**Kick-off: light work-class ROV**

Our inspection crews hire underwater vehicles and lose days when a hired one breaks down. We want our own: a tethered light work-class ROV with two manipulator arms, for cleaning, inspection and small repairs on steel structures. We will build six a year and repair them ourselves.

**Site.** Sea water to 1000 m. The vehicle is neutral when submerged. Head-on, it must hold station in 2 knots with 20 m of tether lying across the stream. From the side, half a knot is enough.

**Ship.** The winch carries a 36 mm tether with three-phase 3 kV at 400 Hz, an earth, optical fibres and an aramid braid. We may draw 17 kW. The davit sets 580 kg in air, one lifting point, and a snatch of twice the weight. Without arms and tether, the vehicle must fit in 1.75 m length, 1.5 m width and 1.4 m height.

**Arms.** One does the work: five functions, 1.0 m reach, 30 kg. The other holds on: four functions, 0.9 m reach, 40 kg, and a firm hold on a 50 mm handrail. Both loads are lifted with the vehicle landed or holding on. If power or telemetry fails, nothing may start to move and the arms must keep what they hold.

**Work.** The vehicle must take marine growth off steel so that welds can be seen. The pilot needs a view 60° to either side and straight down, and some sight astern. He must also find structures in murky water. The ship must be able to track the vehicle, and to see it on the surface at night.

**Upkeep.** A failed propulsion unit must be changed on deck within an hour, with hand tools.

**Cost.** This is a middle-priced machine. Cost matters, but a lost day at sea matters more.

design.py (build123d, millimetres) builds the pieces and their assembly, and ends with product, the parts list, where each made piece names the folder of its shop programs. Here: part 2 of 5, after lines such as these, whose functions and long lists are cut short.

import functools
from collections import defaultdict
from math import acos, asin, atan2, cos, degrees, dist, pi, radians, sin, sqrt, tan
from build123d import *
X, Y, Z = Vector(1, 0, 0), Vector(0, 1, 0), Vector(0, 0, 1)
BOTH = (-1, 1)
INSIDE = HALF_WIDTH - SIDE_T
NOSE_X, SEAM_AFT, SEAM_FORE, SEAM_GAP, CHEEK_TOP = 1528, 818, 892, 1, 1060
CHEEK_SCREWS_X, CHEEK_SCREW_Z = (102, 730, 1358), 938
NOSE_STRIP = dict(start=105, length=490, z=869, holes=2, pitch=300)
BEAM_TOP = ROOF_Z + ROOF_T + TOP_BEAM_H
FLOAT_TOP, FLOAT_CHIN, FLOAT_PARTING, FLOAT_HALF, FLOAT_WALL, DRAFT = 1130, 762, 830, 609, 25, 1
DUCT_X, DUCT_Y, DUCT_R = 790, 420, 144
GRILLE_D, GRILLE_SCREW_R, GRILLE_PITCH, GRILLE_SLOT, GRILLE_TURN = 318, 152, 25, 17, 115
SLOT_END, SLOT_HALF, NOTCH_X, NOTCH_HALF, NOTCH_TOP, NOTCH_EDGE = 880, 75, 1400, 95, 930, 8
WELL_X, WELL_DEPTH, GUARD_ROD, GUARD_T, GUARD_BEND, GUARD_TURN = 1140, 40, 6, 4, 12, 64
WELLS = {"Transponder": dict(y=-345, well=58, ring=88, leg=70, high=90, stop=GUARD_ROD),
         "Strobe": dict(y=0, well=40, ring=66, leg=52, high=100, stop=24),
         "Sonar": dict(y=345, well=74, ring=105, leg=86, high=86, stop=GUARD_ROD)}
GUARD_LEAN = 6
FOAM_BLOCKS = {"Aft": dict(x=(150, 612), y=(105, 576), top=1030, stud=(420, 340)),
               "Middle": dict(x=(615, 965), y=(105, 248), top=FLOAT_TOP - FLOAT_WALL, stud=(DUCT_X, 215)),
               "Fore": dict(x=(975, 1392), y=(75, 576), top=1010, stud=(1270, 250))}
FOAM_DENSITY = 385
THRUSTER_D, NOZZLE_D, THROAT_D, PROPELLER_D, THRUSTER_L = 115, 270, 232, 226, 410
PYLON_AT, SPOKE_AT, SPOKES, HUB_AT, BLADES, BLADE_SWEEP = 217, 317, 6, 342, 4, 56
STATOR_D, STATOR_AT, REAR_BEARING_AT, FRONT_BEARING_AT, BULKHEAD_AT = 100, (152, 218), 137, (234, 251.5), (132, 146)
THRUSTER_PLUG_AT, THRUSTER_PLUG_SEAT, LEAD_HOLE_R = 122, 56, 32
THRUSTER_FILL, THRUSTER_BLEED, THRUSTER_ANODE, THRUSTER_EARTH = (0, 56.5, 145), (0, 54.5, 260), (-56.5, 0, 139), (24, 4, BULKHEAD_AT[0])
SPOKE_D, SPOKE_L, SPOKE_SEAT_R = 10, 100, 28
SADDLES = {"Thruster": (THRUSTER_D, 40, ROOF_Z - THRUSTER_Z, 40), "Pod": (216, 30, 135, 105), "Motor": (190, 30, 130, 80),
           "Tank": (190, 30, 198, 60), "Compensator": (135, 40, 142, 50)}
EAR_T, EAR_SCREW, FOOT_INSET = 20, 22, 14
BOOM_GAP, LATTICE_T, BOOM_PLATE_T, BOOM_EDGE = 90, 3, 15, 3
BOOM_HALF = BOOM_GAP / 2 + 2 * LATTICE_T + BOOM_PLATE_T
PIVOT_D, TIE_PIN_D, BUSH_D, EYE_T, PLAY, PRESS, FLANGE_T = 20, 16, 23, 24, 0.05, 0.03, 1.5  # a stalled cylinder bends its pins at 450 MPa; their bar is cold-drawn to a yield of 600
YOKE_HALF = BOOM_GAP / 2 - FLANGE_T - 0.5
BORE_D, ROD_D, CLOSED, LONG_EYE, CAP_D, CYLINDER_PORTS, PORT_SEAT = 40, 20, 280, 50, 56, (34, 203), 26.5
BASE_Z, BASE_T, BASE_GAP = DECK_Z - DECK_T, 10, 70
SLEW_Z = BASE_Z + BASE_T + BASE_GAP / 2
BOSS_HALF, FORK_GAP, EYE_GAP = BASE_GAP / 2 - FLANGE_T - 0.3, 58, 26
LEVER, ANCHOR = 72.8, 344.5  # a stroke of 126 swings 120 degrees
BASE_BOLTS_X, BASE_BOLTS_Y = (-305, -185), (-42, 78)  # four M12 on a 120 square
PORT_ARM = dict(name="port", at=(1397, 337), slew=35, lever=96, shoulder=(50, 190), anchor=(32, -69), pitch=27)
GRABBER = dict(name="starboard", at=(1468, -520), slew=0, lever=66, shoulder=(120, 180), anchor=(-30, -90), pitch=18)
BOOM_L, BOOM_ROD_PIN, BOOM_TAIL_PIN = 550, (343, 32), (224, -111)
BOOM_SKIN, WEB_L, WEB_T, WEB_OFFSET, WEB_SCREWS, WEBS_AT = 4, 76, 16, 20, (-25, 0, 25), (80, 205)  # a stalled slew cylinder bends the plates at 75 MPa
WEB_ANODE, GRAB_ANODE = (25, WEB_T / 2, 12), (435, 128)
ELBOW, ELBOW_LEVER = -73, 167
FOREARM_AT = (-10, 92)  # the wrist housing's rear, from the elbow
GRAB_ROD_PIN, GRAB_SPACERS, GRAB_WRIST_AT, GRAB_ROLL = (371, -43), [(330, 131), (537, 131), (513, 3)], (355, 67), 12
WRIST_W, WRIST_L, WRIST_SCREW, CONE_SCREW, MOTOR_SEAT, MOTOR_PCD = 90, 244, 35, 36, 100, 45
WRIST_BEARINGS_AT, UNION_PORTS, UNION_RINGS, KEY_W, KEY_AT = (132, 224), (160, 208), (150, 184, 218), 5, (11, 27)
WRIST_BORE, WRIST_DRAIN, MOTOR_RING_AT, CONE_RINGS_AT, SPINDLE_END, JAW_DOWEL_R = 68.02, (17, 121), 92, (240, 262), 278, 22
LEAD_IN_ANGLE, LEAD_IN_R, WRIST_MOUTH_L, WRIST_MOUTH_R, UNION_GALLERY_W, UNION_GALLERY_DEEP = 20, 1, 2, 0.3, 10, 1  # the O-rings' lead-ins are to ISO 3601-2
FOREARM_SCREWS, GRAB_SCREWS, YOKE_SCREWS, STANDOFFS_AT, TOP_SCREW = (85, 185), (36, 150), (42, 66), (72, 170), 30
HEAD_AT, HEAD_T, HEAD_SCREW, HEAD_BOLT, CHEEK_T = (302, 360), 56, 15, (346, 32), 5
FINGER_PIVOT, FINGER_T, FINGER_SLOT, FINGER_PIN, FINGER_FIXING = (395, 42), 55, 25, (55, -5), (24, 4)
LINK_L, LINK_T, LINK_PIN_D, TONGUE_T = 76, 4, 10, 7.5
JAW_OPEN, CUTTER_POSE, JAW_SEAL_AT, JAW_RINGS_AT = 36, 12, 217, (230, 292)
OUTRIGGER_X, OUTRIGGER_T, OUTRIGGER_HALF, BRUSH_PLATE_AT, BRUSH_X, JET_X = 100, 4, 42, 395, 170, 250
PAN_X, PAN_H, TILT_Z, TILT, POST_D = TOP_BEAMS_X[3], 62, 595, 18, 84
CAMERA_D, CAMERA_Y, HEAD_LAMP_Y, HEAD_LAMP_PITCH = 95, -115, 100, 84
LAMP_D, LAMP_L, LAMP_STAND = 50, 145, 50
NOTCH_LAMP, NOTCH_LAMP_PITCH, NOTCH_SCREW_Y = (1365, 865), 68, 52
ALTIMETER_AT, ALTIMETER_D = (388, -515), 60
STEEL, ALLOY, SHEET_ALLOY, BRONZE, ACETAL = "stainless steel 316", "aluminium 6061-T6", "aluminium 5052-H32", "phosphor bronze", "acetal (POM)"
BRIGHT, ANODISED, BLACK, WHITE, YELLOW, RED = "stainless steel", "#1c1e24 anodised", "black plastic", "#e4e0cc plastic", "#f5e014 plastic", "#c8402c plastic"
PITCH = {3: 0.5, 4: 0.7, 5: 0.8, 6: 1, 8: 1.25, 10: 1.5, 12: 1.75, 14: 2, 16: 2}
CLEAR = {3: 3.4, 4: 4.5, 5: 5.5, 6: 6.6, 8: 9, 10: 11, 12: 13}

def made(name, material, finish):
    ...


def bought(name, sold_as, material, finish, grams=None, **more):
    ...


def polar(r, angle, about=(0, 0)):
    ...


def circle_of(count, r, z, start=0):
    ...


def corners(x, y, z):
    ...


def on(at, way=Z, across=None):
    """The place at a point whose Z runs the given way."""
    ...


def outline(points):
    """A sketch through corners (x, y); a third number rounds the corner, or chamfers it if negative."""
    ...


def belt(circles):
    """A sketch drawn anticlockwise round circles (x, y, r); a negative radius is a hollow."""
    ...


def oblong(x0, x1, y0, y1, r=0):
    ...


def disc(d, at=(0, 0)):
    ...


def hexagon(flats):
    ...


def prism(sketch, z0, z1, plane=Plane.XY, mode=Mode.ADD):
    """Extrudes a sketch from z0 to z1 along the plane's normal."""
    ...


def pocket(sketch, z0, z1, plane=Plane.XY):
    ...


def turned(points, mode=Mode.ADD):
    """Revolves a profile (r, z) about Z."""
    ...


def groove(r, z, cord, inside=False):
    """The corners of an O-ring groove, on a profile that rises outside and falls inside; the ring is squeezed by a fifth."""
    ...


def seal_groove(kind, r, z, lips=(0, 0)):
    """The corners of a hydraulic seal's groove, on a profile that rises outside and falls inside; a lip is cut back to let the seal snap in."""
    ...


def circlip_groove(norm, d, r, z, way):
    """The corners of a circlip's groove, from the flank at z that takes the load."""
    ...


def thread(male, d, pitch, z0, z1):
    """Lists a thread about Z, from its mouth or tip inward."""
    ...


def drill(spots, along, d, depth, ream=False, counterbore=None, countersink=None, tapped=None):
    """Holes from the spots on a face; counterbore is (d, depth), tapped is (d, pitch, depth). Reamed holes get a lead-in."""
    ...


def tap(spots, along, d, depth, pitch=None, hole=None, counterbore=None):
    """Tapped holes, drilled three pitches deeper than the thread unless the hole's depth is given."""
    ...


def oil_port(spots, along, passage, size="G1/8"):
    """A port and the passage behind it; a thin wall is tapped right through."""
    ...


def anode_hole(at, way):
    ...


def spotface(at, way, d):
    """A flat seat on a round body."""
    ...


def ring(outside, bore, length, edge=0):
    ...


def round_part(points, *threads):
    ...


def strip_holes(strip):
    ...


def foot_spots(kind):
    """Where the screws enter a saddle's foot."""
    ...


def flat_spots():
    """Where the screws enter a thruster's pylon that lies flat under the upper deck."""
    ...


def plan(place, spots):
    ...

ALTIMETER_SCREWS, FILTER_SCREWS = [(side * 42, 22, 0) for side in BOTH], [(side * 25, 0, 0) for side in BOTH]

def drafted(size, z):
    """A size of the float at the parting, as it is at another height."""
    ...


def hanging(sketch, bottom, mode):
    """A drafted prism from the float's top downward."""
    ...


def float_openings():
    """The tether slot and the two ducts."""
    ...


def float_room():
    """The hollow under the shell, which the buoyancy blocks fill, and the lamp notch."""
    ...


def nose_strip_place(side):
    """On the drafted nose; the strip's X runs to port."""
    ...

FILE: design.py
def guard_screws(well, z):
    return circle_of(3, well["ring"] - 10, z, 60)


GRILLE_PLACES = [Location((DUCT_X, side * DUCT_Y, FLOAT_TOP), (0, 0, GRILLE_TURN)) for side in BOTH]
GUARD_PLACES = {name: Location((WELL_X, well["y"], FLOAT_TOP), (0, 0, GUARD_TURN)) for name, well in WELLS.items()}


@made("Float", "foam", YELLOW)
def make_float():
    nose, half = NOSE_X - 2, FLOAT_HALF
    flank = [(drafted(half, FLOAT_CHIN), FLOAT_CHIN), (half, FLOAT_PARTING), (drafted(half, CHEEK_TOP + 5), CHEEK_TOP + 5), (586, FLOAT_TOP)]
    with BuildPart() as part:
        prism(outline([(1, BEAM_TOP), (NOTCH_X - 10, BEAM_TOP), (NOTCH_X - 5, FLOAT_CHIN), (1496, FLOAT_CHIN), (nose, FLOAT_PARTING), (drafted(nose, 997), 997, 50),
                       (1306, FLOAT_TOP), (255, FLOAT_TOP), (3, 985, 50), (0, FLOAT_PARTING)]), -INSIDE, INSIDE, Plane.XZ)
        prism(outline(flank + [(-y, z) for y, z in flank[::-1]]), -10, NOSE_X, Plane.YZ, Mode.INTERSECT)
        fillet(part.edges().filter_by(lambda edge: edge.bounding_box().min.Z > CHEEK_TOP), 15)
        add(float_openings(), mode=Mode.SUBTRACT)
        fillet(part.edges().filter_by(lambda edge: abs(edge.center().Y) < SLOT_HALF + 1 and edge.center().X < SLOT_END + 1 and edge.center().Z > FLOAT_TOP - 0.1), 15)
        add(float_room(), mode=Mode.SUBTRACT)
        fillet(part.edges().filter_by(lambda edge: abs(edge.center().Y) < NOTCH_HALF + 4 and edge.center().X > 1500 and edge.center().Z < NOTCH_TOP + 1), NOTCH_EDGE)
        for well in WELLS.values():
            hanging(disc(2 * well["well"], (WELL_X, well["y"])), FLOAT_TOP - WELL_DEPTH, Mode.SUBTRACT)
        drill([(WELL_X, well["y"], FLOAT_TOP - WELL_DEPTH) for well in WELLS.values()], -Z, 17, FLOAT_WALL)
        drill([(DUCT_X, side * FOAM_BLOCKS["Middle"]["stud"][1], FLOAT_TOP) for side in BOTH], -Z, CLEAR[10], FLOAT_WALL)
        drill([(1327, 0, FLOAT_TOP)], -Z, 14, 50)  # lets the air out
        pilots = [at for place in GRILLE_PLACES for at in plan(place, circle_of(4, GRILLE_SCREW_R, 0, 20))]
        pilots += [at for name, place in GUARD_PLACES.items() for at in plan(place, guard_screws(WELLS[name], 0))]
        drill([(*at, FLOAT_TOP) for at in pilots], -Z, 3.8, 20)
        drill([tuple((nose_strip_place(side) * Pos(x, 0, 0)).position) for side in BOTH for x in strip_holes(NOSE_STRIP)], -X.rotate(Axis.Y, -DRAFT), 3.8, 22)
        for side in BOTH:
            drill([(x, side * INSIDE, CHEEK_SCREW_Z) for x in CHEEK_SCREWS_X], Y * -side, 16, 32)
    return part.part


@made("Float insert", STEEL, BRIGHT)
def make_float_insert():
    with BuildPart() as part:
        turned([(0, -28), (7.98, -28, -1), (7.98, 0, -0.5), (0, 0)])
        tap([(0, 0, 0)], -Z, 8, 28, hole=28)
    return part.part


@functools.cache
def foam_block(kind, x, y, z, stud, hole):
    """A stock block, drawn from the stud that holds it down; the starboard one lies upside down."""
    long, wide, high = (far - near for near, far in (x, y, z))

    @bought(f"{kind} buoyancy block", f"syntactic buoyancy block {long} x {wide} x {high}, {FOAM_DENSITY} kg/m3, 1000 m", "syntactic epoxy", "#e8c830 plastic", round(long * wide * high * FOAM_DENSITY / 1e6))
    def make_buoyancy_block():
        with BuildPart() as part:
            prism(oblong(*(at - stud[0] for at in x), *(at - stud[1] for at in y), 12), -high / 2, high / 2)
            pocket(disc(hole), -high / 2, high / 2)
        return part.part
    return make_buoyancy_block


@made("Wide washer", STEEL, BRIGHT)
def make_wide_washer():
    with BuildPart() as part:
        prism(disc(60), 0, 3)
        pocket(disc(CLEAR[10]), 0, 3)
    return part.part


@bought("Eye nut", "lifting eye nut DIN 582 M10, A4", STEEL, BRIGHT)
def make_eye_nut():
    with BuildPart() as part:
        with Locations(on((0, 0, 27), Y)):
            Torus(16, 4)
        turned([(0, 0), (12.5, 0), (10, 13), (0, 13)])
        pocket(disc(10), 0, 16)
        thread(False, 10, PITCH[10], 0, 13)
    return part.part


@made("Grille", STEEL, BRIGHT)
def make_grille():
    with BuildPart() as part:
        prism(disc(GRILLE_D), 0, 2)
        rows = [(k * GRILLE_PITCH, sqrt((DUCT_R - 2) ** 2 - (abs(k) * GRILLE_PITCH + 5) ** 2)) for k in range(-5, 6)]
        pocket([oblong(-half, half, y - GRILLE_SLOT / 2, y + GRILLE_SLOT / 2, 6) for y, half in rows], 0, 2)
        drill(circle_of(4, GRILLE_SCREW_R, 2, 20), -Z, CLEAR[5], 2)
    return part.part


def guard_ring(well):
    with BuildPart() as part:
        prism(disc(2 * well["ring"]), 0, GUARD_T)
        pocket(disc(2 * well["well"]), 0, GUARD_T)
        drill(guard_screws(well, GUARD_T), -Z, CLEAR[5], GUARD_T)
        drill(circle_of(3, well["leg"], GUARD_T), -Z, GUARD_ROD + 0.6, GUARD_T)
    return part.part


def guard_path(well):
    """A leg's foot, knee and inner end, as (r, z)."""
    lean = tan(radians(GUARD_LEAN))
    return (well["leg"] + (GUARD_T / 2 - 0.5) * lean, 0.5), (well["leg"] - (well["high"] - GUARD_T / 2) * lean, well["high"]), (well["stop"], well["high"])


def guard_leg(well):
    with BuildPart() as part:
        with BuildLine(Plane.XZ) as path:
            FilletPolyline(*guard_path(well), radius=GUARD_BEND)
        with BuildSketch(Plane(origin=path.wire() @ 0, z_dir=path.wire() % 0)):
            Circle(GUARD_ROD / 2)
        sweep()
    return part.part


@made("Transponder guard ring", STEEL, BRIGHT)
def make_transponder_guard_ring():
    return guard_ring(WELLS["Transponder"])


@made("Transponder guard leg", STEEL, BRIGHT)
def make_transponder_guard_leg():
    return guard_leg(WELLS["Transponder"])


@made("Strobe guard ring", STEEL, BRIGHT)
def make_strobe_guard_ring():
    return guard_ring(WELLS["Strobe"])


@made("Strobe guard leg", STEEL, BRIGHT)
def make_strobe_guard_leg():
    return guard_leg(WELLS["Strobe"])


@made("Strobe guard crown", STEEL, BRIGHT)
def make_strobe_guard_crown():
    with BuildPart() as part:
        prism(disc(78), 0, 3)
        pocket(disc(46), 0, 3)
    return part.part


@made("Guard hub", STEEL, BRIGHT)
def make_guard_hub():
    with BuildPart() as part:
        prism(hexagon(2 * GUARD_ROD), 0, GUARD_ROD)
    return part.part


@made("Sonar guard ring", STEEL, BRIGHT)
def make_sonar_guard_ring():
    return guard_ring(WELLS["Sonar"])


@made("Sonar guard leg", STEEL, BRIGHT)
def make_sonar_guard_leg():
    return guard_leg(WELLS["Sonar"])


def well_instrument(d, high, edge):
    """It stands on the well's floor, with a threaded stem through it."""
    return round_part([(0, -36), (8, -36, -1), (8, 0), (d / 2, 0), (d / 2, high, edge), (0, high)], (True, 16, PITCH[16], -36, 0))


@bought("Transponder", "acoustic positioning transponder with its own rechargeable battery for 24 h, 24 V 5 W, 1000 m", "PA6", "#3c4026 plastic", 750)
def make_transponder():
    return well_instrument(60, 121, 6)


@bought("Sonar", "scanning sonar 325/675 kHz, 24 V 10 W, 1000 m", "PA6", "#3f68b0 plastic", 1700)
def make_sonar():
    return well_instrument(115, 96, 6)


STROBE = "xenon recovery strobe with its own rechargeable battery for 24 h and a water switch, 24 V 3 W, 1000 m"


@bought("Strobe", STROBE, STEEL, BRIGHT, 650)
def make_strobe():
    with BuildPart() as part:
        add(well_instrument(58, 70, 2))
        turned([(0, 70), (14, 70), (14, 80, -2), (6, 80), (6, 114, 5), (0, 114)])  # the flash tube on its socket
    return part.part


@bought("Strobe dome", STROBE, "glass", "clear", 90)
def make_strobe_dome():
    return round_part([(22, 70), (28, 70), (28, 130, 16), (0, 130), (0, 124), (22, 124, 10)])


# ---------------------------------------------------------------- Saddles and clamps
def half_clamp(kind, footed, tapped):
    """Half of a split clamp about Z, on the +Y side; a gap of 2 is left for the screws to draw shut."""
    d, thick, high, foot = SADDLES[kind]
    r, ear = d / 2, d / 2 + EAR_SCREW + 10
    hollow = round(sqrt((r + 19) ** 2 - (EAR_T + 10) ** 2) + 1)
    back = [(foot, high, 0), (-foot, high, 0)] if footed else [(0, 0, r + 10)]
    with BuildPart() as part:
        prism(belt([(ear, 1, 0), (ear, EAR_T + 1, 0), (hollow, EAR_T + 10, -9), *back, (-hollow, EAR_T + 10, -9), (-ear, EAR_T + 1, 0), (-ear, 1, 0)]), -thick / 2, thick / 2)
        pocket(disc(d), -thick / 2, thick / 2)
        ears = [(side * (r + EAR_SCREW), 1, 0) for side in BOTH]
        if tapped:
            tap(ears, Y, 8, EAR_T, hole=EAR_T)
        else:
            drill(ears, Y, CLEAR[8], EAR_T)
        if footed:
            tap(foot_spots(kind), -Y, 8, 20)
        if footed and kind == "Thruster":
            tap(flat_spots(), -Z, 8, 20)
    return part.part


@made("Thruster saddle", ALLOY, ANODISED)
def make_thruster_saddle():
    return half_clamp("Thruster", footed=True, tapped=True)


@made("Thruster strap", ALLOY, ANODISED)
def make_thruster_strap():
    return half_clamp("Thruster", footed=False, tapped=False)


@made("Pod saddle", ALLOY, ANODISED)
def make_pod_saddle():
    return half_clamp("Pod", footed=True, tapped=True)


@made("Pod strap", ALLOY, ANODISED)
def make_pod_strap():
    return half_clamp("Pod", footed=False, tapped=False)


@made("Motor saddle", ALLOY, ANODISED)
def make_motor_saddle():
    return half_clamp("Motor", footed=True, tapped=True)


@made("Motor strap", ALLOY, ANODISED)
def make_motor_strap():  # its foot carries the oil tank
    return half_clamp("Tank", footed=True, tapped=False)


@made("Compensator saddle", ALLOY, ANODISED)
def make_compensator_saddle():
    return half_clamp("Compensator", footed=True, tapped=True)


@made("Compensator strap", ALLOY, ANODISED)
def make_compensator_strap():
    return half_clamp("Compensator", footed=False, tapped=False)


CLAMP_T, CLAMP_WALL, CLAMP_SLIT, CLAMP_EAR = 26, 7, 8, 18


def clamp_screws(d, pitch=0):
    """The seats of a slit clamp's screws, and the ways that they come from."""
    return [((side * (pitch / 2 + CLAMP_EAR), -d / 2 - 17, 0), X * side) for side in (BOTH if pitch else (1,))]


def slit_clamp(d, high, foot, pitch=0):
    """One bore about Z, or two a pitch apart, slit toward -Y, on a foot at +Y."""
    r, x, tip, ear = d / 2 + CLAMP_WALL, pitch / 2, -d / 2 - 24, CLAMP_EAR - CLAMP_SLIT / 2
    hollow = (x + CLAMP_EAR + 4, -round(sqrt((r + 4) ** 2 - (CLAMP_EAR + 4) ** 2) + 1), -4)
    right = [(x + CLAMP_EAR, tip, 0), hollow, (x, 0, r), (foot, high, 0)]
    prism(belt(right + [(-u, v, size) for u, v, size in right[::-1]]), -CLAMP_T / 2, CLAMP_T / 2)
    for middle in {-x, x}:
        pocket(disc(d, (middle, 0)), -CLAMP_T / 2, CLAMP_T / 2)
        pocket(oblong(middle - CLAMP_SLIT / 2, middle + CLAMP_SLIT / 2, tip - 1, 0), -CLAMP_T / 2, CLAMP_T / 2)
    for seat, way in clamp_screws(d, pitch):
        drill([seat], -way, CLEAR[6], ear)
        tap([tuple(Vector(seat) - way * (CLAMP_EAR + CLAMP_SLIT / 2))], -way, 6, ear + 2 if pitch else ear, hole=None if pitch else ear)


def shaft_hub(high):
    """A bore for the tilt shaft in a clamp's foot, and the set screw that bears on the shaft's flat."""
    drill([(0, high, 0)], -Y, 16, 16)
    tap([(0, high - 8, CLAMP_T / 2)], -Z, 6, 7, hole=7)


@made("Lamp clamp", ALLOY, ANODISED)
def make_lamp_clamp():
    with BuildPart() as part:
        slit_clamp(LAMP_D, LAMP_STAND, 16)
        tap([(0, LAMP_STAND, 0)], -Y, 8, 17)
    return part.part


@made("Notch clamp", ALLOY, ANODISED)
def make_notch_clamp():
    with BuildPart() as part:
        slit_clamp(LAMP_D, NOTCH_LAMP[1] - BEAM_TOP, NOTCH_SCREW_Y + 10, NOTCH_LAMP_PITCH)
        tap([(side * NOTCH_SCREW_Y, NOTCH_LAMP[1] - BEAM_TOP, 0) for side in BOTH], -Y, 8, 20)
    return part.part


@made("Head lamp clamp", ALLOY, ANODISED)
def make_head_lamp_clamp():
    with BuildPart() as part:
        slit_clamp(LAMP_D, HEAD_LAMP_Y - POST_D / 2 - 2, 22, HEAD_LAMP_PITCH)
        shaft_hub(HEAD_LAMP_Y - POST_D / 2 - 2)
    return part.part


@made("Camera clamp", ALLOY, ANODISED)
def make_camera_clamp():
    with BuildPart() as part:
        slit_clamp(CAMERA_D, -CAMERA_Y - POST_D / 2 - 2, 20)
        shaft_hub(-CAMERA_Y - POST_D / 2 - 2)
    return part.part


def altimeter_half():
    prism(outline([(55, 1), (55, 40, -8), (-55, 40, -8), (-55, 1)]), 0, 60)
    pocket(disc(ALTIMETER_D), 0, 60)
    return [(side * 42, 1, 40) for side in BOTH]


@made("Altimeter block", ACETAL, BLACK)
def make_altimeter_block():
    with BuildPart() as part:
        tap(altimeter_half(), Y, 8, 24)
        tap(ALTIMETER_SCREWS, Z, 8, 24)
    return part.part


@made("Altimeter cap", ACETAL, BLACK)
def make_altimeter_cap():
    with BuildPart() as part:
        drill([(x, 40, z) for x, _, z in altimeter_half()], -Y, CLEAR[8], 39, counterbore=(15, 12))
    return part.part


# ---------------------------------------------------------------- Thruster
@made("Thruster nose", ACETAL, BLACK)
def make_thruster_nose():
    with BuildPart() as part:
        turned([(0, 0), (30, 0, 10), (THRUSTER_D / 2, 62, 190), (THRUSTER_D / 2, 110, -0.5), (52, 110), (52, 96), (52.5, 96), (52.5, 92), (42, 92), (42, 52), (20, 20), (20, 14), (0, 14)])
        thread(False, 104, 1.5, 110, 96)
        drill([(0, 9, 0)], Z, 6, 14)  # lets the sea reach the diaphragm
        tap([(0, -9, 0)], Z, 6, 14, hole=14)  # flushing screw
    return part.part


@made("Thruster tube", ALLOY, ANODISED)
def make_thruster_tube():
    r, bore, (back, front) = THRUSTER_D / 2, STATOR_D / 2, BULKHEAD_AT
    with BuildPart() as part:
        turned([(42, 94), (52, 94, -1), (52, 106), (50.8, 106), (50.8, 110), (r, 110, -0.5), (r, 250, -0.5), (53, 250, -0.8), (53, 242), (52, 242), (52, 227), (52.5, 227), (52.5, 223),
                (bore, 223, -0.5), (bore, STATOR_AT[0]), (46, STATOR_AT[0]), (46, front), (16.01, front, -0.5), (16.01, REAR_BEARING_AT - 0.3), (14, REAR_BEARING_AT - 0.3), (14, back), (42, back)])
        thread(True, 104, 1.5, 94, 106)
        thread(False, 104, 1.5, 242, 227)
        spotface((0, THRUSTER_PLUG_SEAT, THRUSTER_PLUG_AT), Y, 23)
        spotface(THRUSTER_FILL, Y, 17)
        spotface(THRUSTER_ANODE, -X, 21)
        tap([(0, THRUSTER_PLUG_SEAT, THRUSTER_PLUG_AT)], -Y, 16, 13, 1.5, hole=17)
        drill([(0, LEAD_HOLE_R, back)], Z, 12, front - back)  # for the stator's leads and the oil
        oil_port([THRUSTER_FILL], -Y, 21)
        anode_hole(THRUSTER_ANODE, -X)
        tap([THRUSTER_EARTH], Z, 4, 8)
    return part.part


def spoke_ways():
    return [Vector(spot) for spot in circle_of(SPOKES, 1, 0)]


@made("Thruster cone", ALLOY, ANODISED)
def make_thruster_cone():
    r, seat, socket = THRUSTER_D / 2, 20.01, 36 - SPOKE_SEAT_R
    with BuildPart() as part:
        turned([(seat, 228, -0.5), (52, 228, -1), (52, 239), (50.8, 239), (50.8, 242.5), (52.97, 242.5, -0.5), *groove(52.97, 246, 2), (52.97, 250), (r, 250, -0.5), (r, 266, 40), (36, 306, 20), (36, 328, 10),
                (27, 340), (9, 340), (9, 285), (16, 285), (16, FRONT_BEARING_AT[1]), (seat, FRONT_BEARING_AT[1]), *circlip_groove("DIN 472", 40, seat, FRONT_BEARING_AT[0], -1)])
        thread(True, 104, 1.5, 228, 239)
        spotface(THRUSTER_BLEED, Y, 17)
        oil_port([THRUSTER_BLEED], -Y, 40)
        drill(circle_of(6, 35, 228), Z, 22, 40)  # lighten it
        for way in spoke_ways():
            tap([tuple(way * 36 + Z * SPOKE_AT)], -way, 8, socket + 15, counterbore=(SPOKE_D, socket))
    return part.part


@made("Thruster shaft", STEEL, BRIGHT)
def make_thruster_shaft():
    back, front = FRONT_BEARING_AT
    with BuildPart() as part:
        turned([(0, REAR_BEARING_AT), (7.505, REAR_BEARING_AT, -0.5), (7.505, 146), (9.98, 146, -0.5), (9.98, back), (8.505, back), *circlip_groove("DIN 471", 17, 8.505, front, 1), (8.505, front + 3.5), (8, front + 4.5),
                (8, HUB_AT), (6.98, HUB_AT), (6.98, 385, -0.5), (3.9, 385), (3.9, 388), (5, 388), (5, 401, -1), (0, 401)])
        thread(True, 10, PITCH[10], 401, 388)
        drill([(7, 0, HUB_AT + 4)], -X, 5 - PRESS, 14, ream=True)
    return part.part


@made("Nozzle", ACETAL, BLACK)
def make_nozzle():  # the spokes are tightened on their shoulders in the cone; the ring centres on them and is free to swell
    r, throat = NOZZLE_D / 2, THROAT_D / 2
    with BuildPart() as part:
        turned([(126, 303, 4), (r, 303, 4), (r, 335, 100), (123, THRUSTER_L, 1), (119, THRUSTER_L, 1), (throat, 385, 60), (throat, 330, 50)])
        for way in spoke_ways():
            drill([tuple(way * r + Z * SPOKE_AT)], -way, SPOKE_D, 18, counterbore=(17, r - SPOKE_SEAT_R - SPOKE_L))
    return part.part


BLADE_AT, BLADE_T = (346, 374), (7, 3)  # a pitch of 180 takes 10 N m at 1500 rpm; thick at the root and at the tip


def blade_face(hand, lifts=(0, 0), reach=0):
    """The screw surface under one blade, lifted at root and tip; reach draws it on past the blade's edges."""
    rise = (BLADE_AT[1] - BLADE_AT[0]) / BLADE_SWEEP
    angles = [(k / 8 - 0.5) * (BLADE_SWEEP + 4 + 2 * reach) for k in range(9)]
    root, tip = (Edge.make_spline([Vector(*polar(r, hand * a), sum(BLADE_AT) / 2 + rise * a + lift) for a in angles]) for r, lift in zip((12 - reach, PROPELLER_D / 2 + 3 + reach), lifts))
    return Face.make_surface_from_curves(root, tip)


def propeller(hand):
    r, half = PROPELLER_D / 2, BLADE_SWEEP / 2
    with BuildPart(mode=Mode.PRIVATE) as blade:
        add(Solid.extrude(blade_face(hand), Z * 10))
        add(Solid.extrude(blade_face(hand, BLADE_T, 2), Z * 10), mode=Mode.SUBTRACT)
        prism(belt([(*polar(16, -half), 0), (*polar(r - 17.9, 11 - half), 18), (0, 0, r), (*polar(r - 17.9, half - 11), 18), (*polar(16, half), 0)]), HUB_AT - 10, THRUSTER_L, mode=Mode.INTERSECT)
    with BuildPart() as part:
        turned([(0, HUB_AT), (24, HUB_AT), (24, 386, 3), (0, 386)])
        with PolarLocations(0, BLADES):
            add(blade.part)
        pocket(oblong(-16, 16, -2.6, 2.6), HUB_AT, HUB_AT + 7)  # takes the drive pin
        drill([(0, 0, 386)], -Z, 14, 386 - HUB_AT, ream=True)
    return part.part


@made("Right propeller", STEEL, BRIGHT)
def make_right_propeller():
    return propeller(1)


@made("Left propeller", STEEL, BRIGHT)
def make_left_propeller():
    return propeller(-1)


THRUSTER_MOTOR = "frameless brushless motor 100 x 66 with Hall sensors, 300 V 1.6 kW, 10 N m at 1500 rpm"


@bought("Thruster stator", THRUSTER_MOTOR, "electrical steel M270-35A", "copper", 2300)
def make_thruster_stator():
    return ring(STATOR_D - 0.06, 56, STATOR_AT[1] - STATOR_AT[0], 0.5)


@bought("Thruster rotor", THRUSTER_MOTOR, "steel C45", "steel", 850)
def make_thruster_rotor():
    return ring(54.6, 20, 56, 0.5)


@bought("Shaft seal", "spring-loaded mechanical shaft seal 16 x 32 x 18, carbon on ceramic", "rubber NBR", "black rubber", 25)
def make_shaft_seal():
    return round_part([(8.03, 0), (13, 0), (13, 11), (16.15, 11), (16.15, 18, -0.5), (8.03, 18)])


@bought("Diaphragm", "rolling diaphragm 84 x 30 with bonded piston plate", "rubber NBR", "black rubber", 45)
def make_diaphragm():
    return round_part([(0, 62), (38, 62, 4), (41, 92), (50, 92), (50, 94.6), (39, 94.6), (36, 66), (0, 66)])


SPRING_OUTER, SPRING_WIRE, SPRING_COILS, SPRING_FITTED, SPRING_FREE = 38, 3.5, 5, 48, 75


@made("Diaphragm spring", "stainless steel 304", BRIGHT)
def make_diaphragm_spring():  # oil pumped in at the fill nipple, with the air let out at the plug, presses it back to 0.3 bar over the sea
    return ring(SPRING_OUTER, SPRING_OUTER - 2 * SPRING_WIRE, SPRING_FITTED)


# ---------------------------------------------------------------- Pins and spacers of the arms
def pivot_pin(d, grip, size, short=0.0):
    """A pin about Z, threaded at both ends. Its nuts seat on its shoulders and leave the joint free; if it is short, they clamp the stack."""
    body, pitch = grip / 2 - short, PITCH[size]
    relief, root = body + 2 * pitch, size / 2 - 0.7 * pitch
    tip = grip / 2 + {6: 11, 8: 11, 12: 19}[size]
    half = [((d - PLAY) / 2, body, -0.3), (root, body, 0), (root, relief, 0), (size / 2, relief, 0), (size / 2, tip, -0.7 * pitch), (0, tip, 0)]
    return round_part([(r, -z, edge) for r, z, edge in half[::-1]] + half, *((True, size, pitch, side * tip, side * relief) for side in BOTH))


@made("Boom pivot pin", STEEL, BRIGHT)
def make_boom_pivot_pin():
    return pivot_pin(PIVOT_D, 2 * BOOM_HALF, 12)


@made("Boom cross pin", STEEL, BRIGHT)
def make_boom_cross_pin():
    return pivot_pin(TIE_PIN_D, 2 * BOOM_HALF, 12, short=0.5)


@made("Slew pin", STEEL, BRIGHT)
def make_slew_pin():
    return pivot_pin(PIVOT_D, BASE_GAP + 2 * BASE_T, 12)


@made("Finger pivot pin", STEEL, BRIGHT)
def make_finger_pivot_pin():
    return pivot_pin(LINK_PIN_D, HEAD_T + 2 * CHEEK_T, 8)


@made("Link pin", STEEL, BRIGHT)
def make_link_pin():
    return pivot_pin(LINK_PIN_D, FINGER_T, 6)


def eye_spacer(gap):
    """Keeps a cylinder's eye in the middle of the gap."""
    return ring(28, PIVOT_D + 0.5, (gap - EYE_T) / 2 - 0.5, 0.4)


@made("Boom eye spacer", ACETAL, BLACK)
def make_boom_eye_spacer():
    return eye_spacer(BOOM_GAP)


@made("Base eye spacer", ACETAL, BLACK)
def make_base_eye_spacer():
    return eye_spacer(BASE_GAP)


@made("Fork eye spacer", ACETAL, BLACK)
def make_fork_eye_spacer():
    return eye_spacer(FORK_GAP)


@made("Boom spacer", STEEL, BRIGHT)
def make_boom_spacer():
    return ring(22, TIE_PIN_D + 0.5, BOOM_GAP, 0.4)


@made("Base post", STEEL, BRIGHT)
def make_base_post():
    return ring(20, CLEAR[12], BASE_GAP, 0.4)


# ---------------------------------------------------------------- Cylinder: Z runs from the tail eye to the rod eye, the pins lie along Y
TAIL_SHOULDER, BARREL_AT, PISTON_AT, ROD_SEAL_AT, WIPER_AT, ROD_END = 24, (44, 194), (44.5, 68.5), 213, 227, 232
STROKE_ENDS = [end - face for end, face in zip(BARREL_AT, PISTON_AT)]


def eye_flats(z0, z1, pin_at):
    pocket([oblong(-30, 30, side * EYE_T / 2, side * 30) for side in BOTH], z0, z1)
    drill([(0, EYE_T / 2, pin_at)], -Y, BUSH_D, EYE_T, ream=True)


@made("Cylinder barrel", STEEL, "black paint")
def make_cylinder_barrel():
    z0, z1 = BARREL_AT
    with BuildPart() as part:
        turned([(BORE_D / 2, z0, -0.8), (24, z0, -1), (24, z0 + 11), (22.9, z0 + 11), (22.9, z0 + 14.5), (24.97, z0 + 14.5, -0.5), *groove(24.97, z0 + 19, 2),
                *groove(24.97, z1 - 19, 2), (24.97, z1 - 14.5, -0.5), (22.9, z1 - 14.5), (22.9, z1 - 11), (24, z1 - 11), (24, z1, -1), (BORE_D / 2, z1, -0.8)])
        thread(True, 48, 1.5, z0, z0 + 11)
        thread(True, 48, 1.5, z1, z1 - 11)
    return part.part


@made("Cylinder tail", ALLOY, ANODISED)
def make_cylinder_tail():
    z0, r = BARREL_AT[0], CAP_D / 2
    with BuildPart() as part:
        turned([(0, -19), (19, -19, 16), (19, TAIL_SHOULDER), (r, TAIL_SHOULDER, -2), (r, z0 + 24, -1), (25, z0 + 24, -0.8), (25, z0 + 14), (24, z0 + 14), (24, z0 + 3.2), (24.4, z0 + 3.2), (24.4, z0), (6, z0), (6, 28), (0, 28)])
        thread(False, 48, 1.5, z0 + 14, z0 + 3.2)
        spotface((PORT_SEAT, 0, CYLINDER_PORTS[0]), X, 17)
        eye_flats(-20, TAIL_SHOULDER, 0)
        oil_port([(PORT_SEAT, 0, CYLINDER_PORTS[0])], -X, 23.5)
    return part.part


@made("Cylinder gland", ALLOY, ANODISED)
def make_cylinder_gland():
    z1, r, rod = BARREL_AT[1], CAP_D / 2, ROD_D / 2
    with BuildPart() as part:
        turned([(25, z1 - 24, -0.8), (r, z1 - 24, -1), (r, ROD_END - 1, -4), (rod + 3, ROD_END - 1, -0.5), *seal_groove("Wiper", rod, WIPER_AT, (3, 0)), *seal_groove("Rod seal", rod, ROD_SEAL_AT, (0, 3)),
                (rod + 3, ROD_SEAL_AT - 5, -0.5), (rod + 4, ROD_SEAL_AT - 5), (rod + 4, z1), (24.4, z1), (24.4, z1 - 3.2), (24, z1 - 3.2), (24, z1 - 14), (25, z1 - 14)])
        thread(False, 48, 1.5, z1 - 14, z1 - 3.2)
        spotface((PORT_SEAT, 0, CYLINDER_PORTS[1]), X, 17)
        oil_port([(PORT_SEAT, 0, CYLINDER_PORTS[1])], -X, 15.5)
    return part.part


def piston(d, z0, z1, size):
    with BuildPart() as part:
        r = (d - PLAY) / 2
        turned([(0, z0), (r, z0, -0.8), *seal_groove("Piston seal", r, (z0 + z1) / 2), (r, z1, -0.8), (0, z1)])
        tap([(0, 0, z1)], -Z, size, z1 - z0, hole=z1 - z0)
    return part.part


def stud_end(size, shoulder, tip):
    """The corners of a threaded end, from the shoulder's root to the axis."""
    pitch, way = PITCH[size], 1 if tip > shoulder else -1
    root, relief = size / 2 - 0.7 * pitch, shoulder + way * 2 * pitch
    thread(True, size, pitch, tip, relief)
    return [(root, shoulder), (root, relief), (size / 2, relief), (size / 2, tip, -0.7 * pitch), (0, tip)]


@made("Cylinder piston", BRONZE, "bronze")
def make_cylinder_piston():
    return piston(BORE_D, *PISTON_AT, 14)


@made("Cylinder rod", STEEL, BRIGHT)
def make_cylinder_rod():
    r = (ROD_D - PLAY) / 2
    with BuildPart() as part:
        turned([*stud_end(14, PISTON_AT[1], PISTON_AT[0] + 1)[::-1], (r, PISTON_AT[1], -0.5), (r, ROD_END, -0.8), *stud_end(14, ROD_END, ROD_END + 19)])
    return part.part


def rod_eye(pin_at):
    with BuildPart() as part:
        turned([(0, ROD_END), (19, ROD_END, -2), (19, pin_at + 19, 19), (0, pin_at + 19)])
        eye_flats(ROD_END - 1, pin_at + 20, pin_at)
        tap([(0, 0, ROD_END)], Z, 14, 21)
    return part.part


@made("Rod eye", STEEL, BRIGHT)
def make_rod_eye():
    return rod_eye(CLOSED)


@made("Long rod eye", STEEL, BRIGHT)
def make_long_rod_eye():
    return rod_eye(CLOSED + LONG_EYE)


# ---------------------------------------------------------------- Arm bases, knuckles and booms
@made("Base plate", ALLOY, ANODISED)
def make_base_plate():
    (aft, fore), (near, far) = BASE_BOLTS_X, BASE_BOLTS_Y
    with BuildPart() as part:
        prism(belt([(0, 0, 26), (fore, far, 18), (aft, far, 18), (-ANCHOR, 0, 24), (aft, near, 18), (-110, near, 18)]), 0, BASE_T)
        drill([(x, y, BASE_T) for x in BASE_BOLTS_X for y in BASE_BOLTS_Y], -Z, CLEAR[12], BASE_T)
        drill([(0, 0, BASE_T), (-ANCHOR, 0, BASE_T)], -Z, PIVOT_D, BASE_T, ream=True)
    return part.part


@made("Base web", ALLOY, ANODISED)
def make_base_web():
    with BuildPart() as part:
        prism(oblong(BASE_BOLTS_X[0] - 15, -95, -12.5, 12.5), -BASE_GAP / 2, BASE_GAP / 2)
        drill([(x, 0, BASE_GAP / 2) for x in BASE_BOLTS_X], -Z, CLEAR[12], BASE_GAP)
    return part.part


def knuckle_pins(arm):
    """The shoulder pivot and the shoulder cylinder's pin, from the knuckle's middle."""
    x, z = arm["shoulder"][0], arm["shoulder"][1] - SLEW_Z
    return (x, z), (x + arm["anchor"][0], z + arm["anchor"][1])


def knuckle(arm, chin, nape, throat):
    """It turns about Z; two legs reach to the slew cylinder and two cheeks rise to the shoulder."""
    shoulder, anchor = knuckle_pins(arm)
    lever = polar(LEVER, arm["lever"])
    with BuildPart() as part:
        prism(belt([(-50, -BOSS_HALF, 0), *chin, (*shoulder, 26), (nape, BOSS_HALF + 11, -11), (-50, BOSS_HALF, 0)]), -100, 100, Plane.XZ)
        prism(belt([(0, 0, YOKE_HALF), (160, -YOKE_HALF, 0), (160, YOKE_HALF, 0), (round(lever[0]) + 30, YOKE_HALF + 11, -11), (*lever, 19)]), -BOSS_HALF, 120, mode=Mode.INTERSECT)
        pocket(oblong(-50, 160, YOKE_HALF, 100), BOSS_HALF, 120)
        pocket(oblong(-70, throat, -EYE_GAP / 2, EYE_GAP / 2, 11), -100, 100, Plane.XZ)
        pocket(oblong(anchor[0] - 30, 190, -FORK_GAP / 2, FORK_GAP / 2, 11), -50, 120)
        pocket(oblong(0, 190, -FORK_GAP / 2, FORK_GAP / 2), BOSS_HALF, 120)
        drill([(0, 0, -BOSS_HALF)], Z, BUSH_D, 2 * BOSS_HALF, ream=True)
        drill([(*lever, -BOSS_HALF)], Z, PIVOT_D - PRESS, 2 * BOSS_HALF, ream=True)
        drill([(shoulder[0], -YOKE_HALF, shoulder[1])], Y, BUSH_D, 2 * YOKE_HALF, ream=True)
        drill([(anchor[0], -YOKE_HALF, anchor[1])], Y, PIVOT_D - PRESS, 2 * YOKE_HALF, ream=True)
    return part.part


@made("Port knuckle", ALLOY, ANODISED)
def make_port_knuckle():
    return knuckle(PORT_ARM, [(76, 20 - BOSS_HALF, 20), (*knuckle_pins(PORT_ARM)[1], 22)], nape=19, throat=32)


@made("Starboard knuckle", ALLOY, ANODISED)
def make_starboard_knuckle():
    return knuckle(GRABBER, [(92, 20 - BOSS_HALF, 20)], nape=45, throat=55)

@made("Elbow yoke", ALLOY, ANODISED)
def make_elbow_yoke():
    seat, lever = FOREARM_AT[1] - WRIST_W / 2, polar(LEVER, ELBOW_LEVER)
    with BuildPart() as part:
        prism(belt([(0, 0, 28), (65, -18, 10), (75, seat, 0), (FOREARM_AT[0], seat, 0), (*lever, 19)]), -YOKE_HALF, YOKE_HALF)
        pocket(oblong(-120, 18, -EYE_GAP / 2, EYE_GAP / 2, 11), -60, 60, Plane.XZ)
        drill([(0, 0, YOKE_HALF)], -Z, BUSH_D, 2 * YOKE_HALF, ream=True)
        drill([(*lever, YOKE_HALF)], -Z, PIVOT_D - PRESS, 2 * YOKE_HALF, ream=True)
        drill([(FOREARM_AT[0] + x, seat, side * TOP_SCREW) for x in YOKE_SCREWS for side in BOTH], -Y, CLEAR[8], seat + 28)
    return part.part


def boom_holes(thick, pivots, cross_pins=()):
    """Plates and lattices are reamed in one jig."""
    for spots, d in ((pivots, PIVOT_D), (cross_pins, TIE_PIN_D)):
        if spots:
            drill([(*at, thick) for at in spots], -Z, d, thick, ream=True)


def boom_plate(part, edge, hollows, side):
    """One side of a boom, hollowed from inside; gives the Z of its outer face."""
    outer = BOOM_PLATE_T * (side < 0)
    prism(edge, 0, BOOM_PLATE_T)
    fillet(part.edges().filter_by(Axis.Z, reverse=True), BOOM_EDGE)
    pocket([outline([(x, y, 8.5) for x, y in hollow]) for hollow in hollows], *sorted((outer + side * BOOM_SKIN, BOOM_PLATE_T - outer)))
    return outer


def port_boom_edge(r):
    return belt([(0, 0, r), (*BOOM_TAIL_PIN, r), (BOOM_L, 0, r), (*BOOM_ROD_PIN, r)])


PORT_PINS = [(0, 0), (BOOM_L, 0), BOOM_ROD_PIN, BOOM_TAIL_PIN]
PORT_WINDOWS = [[(28, 10), (22, -22), (194, -109), (203, -91), (158, 24)], [(180, 26), (223, -82), (240, -84), (318, 12), (310, 38)],
                [(257, -92), (263, -108), (385, -67), (349, 1), (335, 3)], [(364, 10), (404, -61), (523, -19), (524, 13), (372, 38)]]
PORT_HOLLOWS = [[(30, 10), (30, -24), (190, -102), (250, -70), (315, 5), (310, 36)], [(375, 35), (385, -64), (520, -20), (520, 13)]]
WEB_PLACES = [on((*start, 0), Z, Vector(end) - Vector(start)) * Pos(far, side * WEB_OFFSET, 0)  # under the lattices' upper and lower chords
              for start, end, far, side in zip(((0, 0), BOOM_TAIL_PIN), (BOOM_ROD_PIN, (BOOM_L, 0)), WEBS_AT, (1, -1))]
WEB_SPOTS = [at for place in WEB_PLACES for at in plan(place, [(x, 0, 0) for x in WEB_SCREWS])]


def port_boom_plate(side):
    with BuildPart() as part:
        outer = boom_plate(part, port_boom_edge(33), PORT_HOLLOWS, side)
        boom_holes(BOOM_PLATE_T, PORT_PINS)
        drill([(*at, outer) for at in WEB_SPOTS], Z * side, CLEAR[8], BOOM_PLATE_T, counterbore=(14, 8.5))
    return part.part


@made("Port boom plate", ALLOY, ANODISED)
def make_port_boom_plate():
    return port_boom_plate(-1)


@made("Port boom far plate", ALLOY, ANODISED)
def make_port_boom_far_plate():
    return port_boom_plate(1)


def port_lattice(screws=()):
    with BuildPart() as part:
        prism(port_boom_edge(30), 0, LATTICE_T)
        pocket([outline([(x, y, 3) for x, y in window]) for window in PORT_WINDOWS] + [disc(CLEAR[8], at) for at in screws], 0, LATTICE_T)
        boom_holes(LATTICE_T, PORT_PINS)
    return part.part


@made("Port lattice", STEEL, BRIGHT)
def make_port_lattice():
    return port_lattice()


@made("Port inner lattice", STEEL, BRIGHT)
def make_port_inner_lattice():
    return port_lattice(WEB_SPOTS)


@made("Boom web", ALLOY, ANODISED)
def make_boom_web():  # ties the boom's sides into one frame
    with BuildPart() as part:
        Box(WEB_L, WEB_T, BOOM_GAP)
        for side in BOTH:
            tap([(x, 0, side * BOOM_GAP / 2) for x in WEB_SCREWS], Z * -side, 8, 18)
        anode_hole(WEB_ANODE, Y)
    return part.part


def grab_wrist_screws(z):
    return [(GRAB_WRIST_AT[0] + x, GRAB_WRIST_AT[1] + side * WRIST_SCREW, z) for side in BOTH for x in GRAB_SCREWS]


GRAB_WINDOWS = [[(32, 34), (44, 5), (34, -28), (284, -44), (300, 122)],
                [(352, 144), (350, 112), (308, 110), (304, 70), (340, 70), (328, -46), (342, -46), (356, 70), (463, 70), (452, -18), (468, -18), (480, 70), (540, 70), (546, 110), (516, 112), (516, 144)]]
GRAB_HOLLOWS = [[(40, 32), (40, -24), (300, -44), (300, 112)], [(320, 46), (535, 46), (535, 88), (320, 88)], [(400, -54), (488, -54), (488, 18), (400, 18)]]


def grabber_boom_plate(side):
    with BuildPart() as part:
        outer = boom_plate(part, belt([(0, 0, 44), (GRAB_ROD_PIN[0], -44, 28), (520, -42, 28), (545, 134, 22), (GRAB_SPACERS[0][0], 131, 25)]), GRAB_HOLLOWS, side)
        boom_holes(BOOM_PLATE_T, [(0, 0), GRAB_ROD_PIN], GRAB_SPACERS)
        drill(grab_wrist_screws(BOOM_PLATE_T), -Z, CLEAR[6], BOOM_PLATE_T)
        if side > 0:
            anode_hole((*GRAB_ANODE, outer), -Z)
    return part.part


@made("Grabber boom plate", ALLOY, ANODISED)
def make_grabber_boom_plate():
    return grabber_boom_plate(-1)


@made("Grabber boom far plate", ALLOY, ANODISED)
def make_grabber_boom_far_plate():
    return grabber_boom_plate(1)


@made("Grabber lattice", STEEL, BRIGHT)
def make_grabber_lattice():
    with BuildPart() as part:
        prism(belt([(0, 0, 41), (*GRAB_ROD_PIN, 24), (*GRAB_SPACERS[2], 22), (*GRAB_SPACERS[1], 21), (*GRAB_SPACERS[0], 21)]), 0, LATTICE_T)
        pocket([outline([(x, y, 3) for x, y in window]) for window in GRAB_WINDOWS], 0, LATTICE_T)
        boom_holes(LATTICE_T, [(0, 0), GRAB_ROD_PIN], GRAB_SPACERS)
        drill(grab_wrist_screws(LATTICE_T)[:2] + [(x, GRAB_WRIST_AT[1] - WRIST_SCREW, LATTICE_T) for x in (318, 437)], -Z, CLEAR[6], LATTICE_T)
    return part.part


@made("Wrist shim", STEEL, BRIGHT)
def make_wrist_shim():  # packs the upper wrist screws where the inner lattice is open
    with BuildPart() as part:
        prism(disc(16), 0, LATTICE_T)
        pocket(disc(CLEAR[6]), 0, LATTICE_T)
    return part.part


# ---------------------------------------------------------------- Wrist and jaw
def wrist_housing(side_screws):
    """The spindle slides in with its bearings, sleeve and cone. Its room is sealed at both ends, and is full of the tank's oil through the drain port."""
    half, bore, slope = WRIST_W / 2, WRIST_BORE / 2, tan(radians(LEAD_IN_ANGLE))
    floor, rim = bore + UNION_GALLERY_DEEP, UNION_GALLERY_W / 2 + UNION_GALLERY_DEEP / slope
    mouth = [(bore + WRIST_MOUTH_L * slope, WRIST_L, WRIST_MOUTH_R), (bore, WRIST_L - WRIST_MOUTH_L, LEAD_IN_R)]
    galleries = [corner for z in UNION_PORTS[::-1]  # the sleeve's rings pass them, so both flanks are lead-ins
                 for corner in ((bore, z + rim, LEAD_IN_R), (floor, z + UNION_GALLERY_W / 2), (floor, z - UNION_GALLERY_W / 2), (bore, z - rim, LEAD_IN_R))]
    prism(oblong(-half, half, -half, half), 0, WRIST_L)
    turned([(31, 0, -1), (WRIST_W, 0), (WRIST_W, WRIST_L), *mouth, *galleries, (bore, WRIST_BEARINGS_AT[0]), (30, WRIST_BEARINGS_AT[0]), (30, MOTOR_SEAT + 10),
            (15.75, MOTOR_SEAT + 10), (15.75, MOTOR_SEAT, -0.5), (30.05, MOTOR_SEAT), *groove(30.05, MOTOR_RING_AT, 3, inside=True), (30.05, MOTOR_RING_AT - 6), (31, MOTOR_RING_AT - 9)], Mode.INTERSECT)
    drill(circle_of(3, MOTOR_PCD / 2, MOTOR_SEAT), Z, CLEAR[6], 10)
    tap(corners(CONE_SCREW, CONE_SCREW, WRIST_L), -Z, 6, 15)
    for side in BOTH:
        tap([(up * WRIST_SCREW, side * half, z) for up in BOTH for z in side_screws], Y * -side, 6, 14)


FOREARM_DRAIN, GRAB_DRAIN = (-WRIST_DRAIN[0], -WRIST_W / 2, WRIST_DRAIN[1]), (WRIST_W / 2, *WRIST_DRAIN)


@made("Forearm housing", ALLOY, ANODISED)
def make_forearm_housing():
    with BuildPart() as part:
        wrist_housing(FOREARM_SCREWS)
        for up, stations, deep in zip(BOTH, (YOKE_SCREWS, STANDOFFS_AT), (18, 13)):
            tap([(up * WRIST_W / 2, side * TOP_SCREW, z) for side in BOTH for z in stations], X * -up, 8, deep)
        oil_port([(0, -WRIST_W / 2, z) for z in UNION_PORTS], Y, 12)
        oil_port([FOREARM_DRAIN], Y, 25)
    return part.part


@made("Grabber wrist housing", ALLOY, ANODISED)
def make_grabber_wrist_housing():
    with BuildPart() as part:
        wrist_housing(GRAB_SCREWS)
        for up, z in zip((1, -1), UNION_PORTS):
            oil_port([(up * WRIST_W / 2, 0, z)], X * -up, 12)
        oil_port([GRAB_DRAIN], -X, 25)
    return part.part


@made("Wrist cone", ALLOY, ANODISED)
def make_wrist_cone():
    half, spigot, foot = WRIST_W / 2, 33.97, WRIST_BEARINGS_AT[1] + 12
    with BuildPart() as part:
        prism(oblong(-half, half, -half, half), foot, SPINDLE_END - 1)
        turned([(30, foot), (spigot, foot, -0.5), *groove(spigot, CONE_RINGS_AT[0], 2), (spigot, WRIST_L), (WRIST_W, WRIST_L), (WRIST_W, WRIST_L + 8), (43, WRIST_L + 8), (31, SPINDLE_END - 1),
                (28.1, SPINDLE_END - 1, -0.5), *groove(28.1, CONE_RINGS_AT[1], 3, inside=True), (28.1, foot + 2), (30, foot + 2)], Mode.INTERSECT)
        drill(corners(CONE_SCREW, CONE_SCREW, WRIST_L + 8), -Z, CLEAR[6], 8)
    return part.part


def key_slot(flange):
    """Across a hub, for the key of a motor whose flange lies at that Z."""
    pocket(oblong(-25, 25, -(KEY_W + PLAY) / 2, (KEY_W + PLAY) / 2), flange, flange + KEY_AT[1] + 0.5)


def jaw_dowels(z):
    return [(side * JAW_DOWEL_R, 0, z) for side in BOTH]


@made("Wrist spindle", STEEL, BRIGHT)
def make_wrist_spindle():  # its bore is the jaw cylinder, fed through two grooves; a stalled arm bends it at 90 MPa
    rear, front = WRIST_BEARINGS_AT
    seat, land = 22.505, 22.47
    grooves = [corner for z in sorted(UNION_PORTS + UNION_RINGS) for corner in (groove(seat, z, 2.5) if z in UNION_PORTS else seal_groove("Rotary seal", seat, z))]
    with BuildPart() as part:
        turned([(0, MOTOR_SEAT + 29), (8.02, MOTOR_SEAT + 29), (8.02, 111, -0.5), (16, 111, -0.5), (16, 118), (land, 118, -1), *circlip_groove("DIN 471", 45, land, rear, -1)[:0:-1], (seat, rear), *grooves,
                (seat, front + 12), (26, front + 12), (26, front + 15), (28, front + 20), (28, SPINDLE_END, -0.5), (16, SPINDLE_END, -1), (16, 156), (0, 156)])
        key_slot(MOTOR_SEAT)
        drill([(seat, 0, z) for z in UNION_PORTS], -X, 3, 8)
        tap(corners(HEAD_SCREW, HEAD_SCREW, SPINDLE_END), -Z, 6, 15)
        drill(jaw_dowels(SPINDLE_END), -Z, 6 + PRESS, 9, ream=True)
    return part.part


@made("Union sleeve", BRONZE, "bronze")
def make_union_sleeve():  # the cone's screws clamp it between the bearings
    r, rear, front = 33.97, WRIST_BEARINGS_AT[0] + 12, WRIST_BEARINGS_AT[1]
    with BuildPart() as part:
        turned([(22.54, rear + 0.5, -1), (30.5, rear + 0.5), (30.5, rear), (r, rear, -0.5), *(corner for z in UNION_RINGS for corner in groove(r, z, 2)),
                (r, front, -0.5), (30.5, front), (30.5, front - 0.5), (22.54, front - 0.5, -1)])
        for side in BOTH:
            drill([(side * 34, 0, z) for z in UNION_PORTS], X * -side, 5, 13)
        for z, way in ((rear, Z), (front, -Z)):
            drill([(0, 27.5, z)], way, 5, (front - rear) / 2 + 1)  # joins the two bearings' rooms
    return part.part


@made("Jaw gland", ALLOY, ANODISED)
def make_jaw_gland():  # the head's four screws pass through it into the spindle, and two dowels carry the torque
    with BuildPart() as part:
        turned([(11, 212, -0.5), (12.2, 212), (12.2, JAW_STOP_AT, -0.3), (14.5, JAW_STOP_AT, -0.3), (14.5, 212), (15.97, 212, -0.8), *groove(15.97, JAW_RINGS_AT[0], 2.5), (15.97, SPINDLE_END),
                (29, SPINDLE_END, -0.5), (29, HEAD_AT[0], -0.5), (10.97, HEAD_AT[0]), (10.97, HEAD_AT[0] + 4, -0.5), (8, HEAD_AT[0] + 4, -0.5),
                *groove(8, JAW_RINGS_AT[1], 2.5, inside=True), *seal_groove("Rod seal", 8, JAW_SEAL_AT, (0, 3))])
        drill(corners(HEAD_SCREW, HEAD_SCREW, HEAD_AT[0]), -Z, CLEAR[6], HEAD_AT[0] - SPINDLE_END)
        drill(jaw_dowels(HEAD_AT[0]), -Z, 6 - PRESS, HEAD_AT[0] - SPINDLE_END, ream=True)
    return part.part


def crosshead(opening):
    """Where the rod's pin stands when each finger is open by so many degrees, and where the finger's pin does."""
    pin = Vector(FINGER_PIVOT) + Vector(FINGER_PIN).rotate(Axis.Z, opening)
    return pin.X - sqrt(LINK_L ** 2 - pin.Y ** 2), (pin.X, pin.Y)


JAW_PISTON_AT, JAW_PIN_AT = (162, 176), round(crosshead(0)[0], 1)
JAW_TONGUE_AT = JAW_PIN_AT - 14
JAW_STOP_AT = round(JAW_PISTON_AT[1] + crosshead(JAW_OPEN)[0] - JAW_PIN_AT, 2)  # the gland's nose stops the piston short of its port


@made("Jaw piston", BRONZE, "bronze")
def make_jaw_piston():
    return piston(32, *JAW_PISTON_AT, 10)


@made("Jaw rod", STEEL, BRIGHT)
def make_jaw_rod():  # from cold-drawn bar, like the pins
    r = (16 - PLAY) / 2
    with BuildPart() as part:
        turned([*stud_end(10, JAW_PISTON_AT[1], JAW_PISTON_AT[0])[::-1], (r, JAW_PISTON_AT[1], -0.5), (r, JAW_PIN_AT + 12, -1.5), (0, JAW_PIN_AT + 12)])
        pocket([oblong(-10, 10, side * TONGUE_T / 2, side * 10) for side in BOTH], JAW_TONGUE_AT, JAW_PIN_AT + 13)
        drill([(0, TONGUE_T / 2, JAW_PIN_AT)], -Y, LINK_PIN_D - PRESS, TONGUE_T, ream=True)
    return part.part


@made("Jaw head", ALLOY, ANODISED)
def make_jaw_head():
    rear, front = HEAD_AT
    with BuildPart() as part:
        prism(outline([(-36, rear, 4), (36, rear, 4), (52, front - 22, 10), (52, front, 4), (-52, front, 4), (-52, front - 22, 10)]), -HEAD_T / 2, HEAD_T / 2, Plane.XZ)
        drill([(side * HEAD_BOLT[1], HEAD_T / 2, HEAD_BOLT[0]) for side in BOTH], -Y, 8.2, HEAD_T)
        drill([(0, 0, front)], -Z, 22, front - rear, ream=True)
        drill(corners(HEAD_SCREW, HEAD_SCREW, front), -Z, CLEAR[6], front - rear, counterbore=(11, 30))
        drill(jaw_dowels(rear), Z, 6 + PRESS, 9, ream=True)
    return part.part


@made("Jaw cheek", STEEL, BRIGHT)
def make_jaw_cheek():
    (x0, y0), (x1, y1) = HEAD_BOLT, FINGER_PIVOT
    with BuildPart() as part:
        prism(belt([(x0, -y0, 13), (x1, -y1, 14), (x1, y1, 14), (x0, y0, 13)]), 0, CHEEK_T)
        drill([(x0, side * y0, CHEEK_T) for side in BOTH], -Z, 8.4, CHEEK_T)
        drill([(x1, side * y1, CHEEK_T) for side in BOTH], -Z, LINK_PIN_D, CHEEK_T, ream=True)
    return part.part


@made("Jaw link", STEEL, BRIGHT)
def make_jaw_link():
    with BuildPart() as part:
        prism(belt([(0, 0, 10), (LINK_L, 0, 10)]), 0, LINK_T)
        drill([(0, 0, LINK_T), (LINK_L, 0, LINK_T)], -Z, LINK_PIN_D + 0.03, LINK_T, ream=True)
    return part.part


def finger(edge, slots, windows=(), fixing=None):
    """Drawn shut, from its pivot; Y is outward. The first slot takes the links."""
    with BuildPart() as part:
        prism(outline([(-18, 18, 16), (-18, -18, 16), *edge]), -FINGER_T / 2, FINGER_T / 2)
        for window in windows:
            pocket(window, -FINGER_T / 2, FINGER_T / 2)
        pocket([oblong(x0, x1, -FINGER_SLOT / 2, FINGER_SLOT / 2, 9) for x0, x1 in ((-40, 73), *slots)], -100, 100, Plane.XZ)
        drill([(0, 0, FINGER_T / 2), (*FINGER_PIN, FINGER_T / 2)], -Z, LINK_PIN_D, FINGER_T, ream=True)
        for side in BOTH * bool(fixing):
            tap([(*fixing, side * FINGER_T / 2)], Z * -side, 6, 10)
    return part.part


@made("Grabber finger", ALLOY, ANODISED)
def make_grabber_finger():
    return finger([(22, -18, 10), (50, -30, 6), (124, -34, 6), (134, -41.8, 1), (153, -41.8, 1), (136, -20, 25), (58, 9, 30)], [(82, 112), (120, 180)], fixing=FINGER_FIXING)


@made("Long finger", ALLOY, ANODISED)
def make_long_finger():
    return finger([(22, -18, 10), (50, -52, 20), (80, -76, 10), (131, -72, 2), (123, -40, 25), (58, 11, 30)], [], [belt([(66, -30, 6), (88, -48, 6)]), disc(14, (108, -57))])


@made("Hook finger", ALLOY, ANODISED)
def make_hook_finger():
    return finger([(22, -18, 10), (54, -28, 6), (66, -18, 4), (68, 8, 6), (82, 8, 6), (88, -5, 1), (95, 3, 4), (74, 33, 12)], [])


def gerotor(job, cc, newton_metres):
    """The case, with its flange on Z = 0 and two end ports, and the shaft with its key."""
    sold_as = f"hydraulic gerotor motor {cc} cc, {newton_metres} N m, 3 x M6 on 45, pilot 31.5, shaft 16 with key 5 x 5 x 16"

    @bought(f"{job} motor", sold_as, "cast iron", "black paint", 1900)
    def make_motor_case():
        with BuildPart() as part:
            turned([(0, -104), (30, -104, -2), (30, 0, -1), (15.72, 0), (15.72, 5, -0.5), (8.03, 5), (8.03, -40), (0, -40)])
            tap(circle_of(3, MOTOR_PCD / 2, 0), -Z, 6, 12)
            oil_port([(side * 15, 0, -104) for side in BOTH], Z, 14)
        return part.part

    @bought(f"{job} motor shaft", sold_as, "steel C45", "steel", 100)
    def make_motor_shaft():
        with BuildPart() as part:
            turned([(0, -39.9), (7.98, -39.9), (7.98, 28, -0.5), (0, 28)])
            prism(oblong(5, 10, -KEY_W / 2, KEY_W / 2), *KEY_AT)
        return part.part
    return make_motor_case, make_motor_shaft


WRIST_MOTOR, BRUSH_MOTOR = gerotor("Wrist", 50, 100), gerotor("Brush", 12.5, 23)


# ---------------------------------------------------------------- Brush outrigger: cheeks drawn with X along the wrist and Y above it
BRUSH_PLATE_T = 6


@made("Outrigger floor", SHEET_ALLOY, "black paint")
def make_outrigger_floor():
    with BuildPart() as part:
        prism(oblong(52, 320, -OUTRIGGER_HALF, OUTRIGGER_HALF, 2), 0, OUTRIGGER_T)
        drill([(x, side * TOP_SCREW, OUTRIGGER_T) for x in STANDOFFS_AT for side in BOTH], -Z, CLEAR[8], OUTRIGGER_T)
    return part.part


@made("Outrigger cheek", SHEET_ALLOY, "black paint")
def make_outrigger_cheek():
    with BuildPart() as part:
        prism(outline([(52, OUTRIGGER_X, 2), (322, OUTRIGGER_X, 5), (357, 130, 5), (428, 130, 2), (428, 236, 4), (390, 236, 4), (380, 166, 15), (305, 146, 15), (295, 138, 15), (56, 138, 2)]), 0, OUTRIGGER_T)
    return part.part
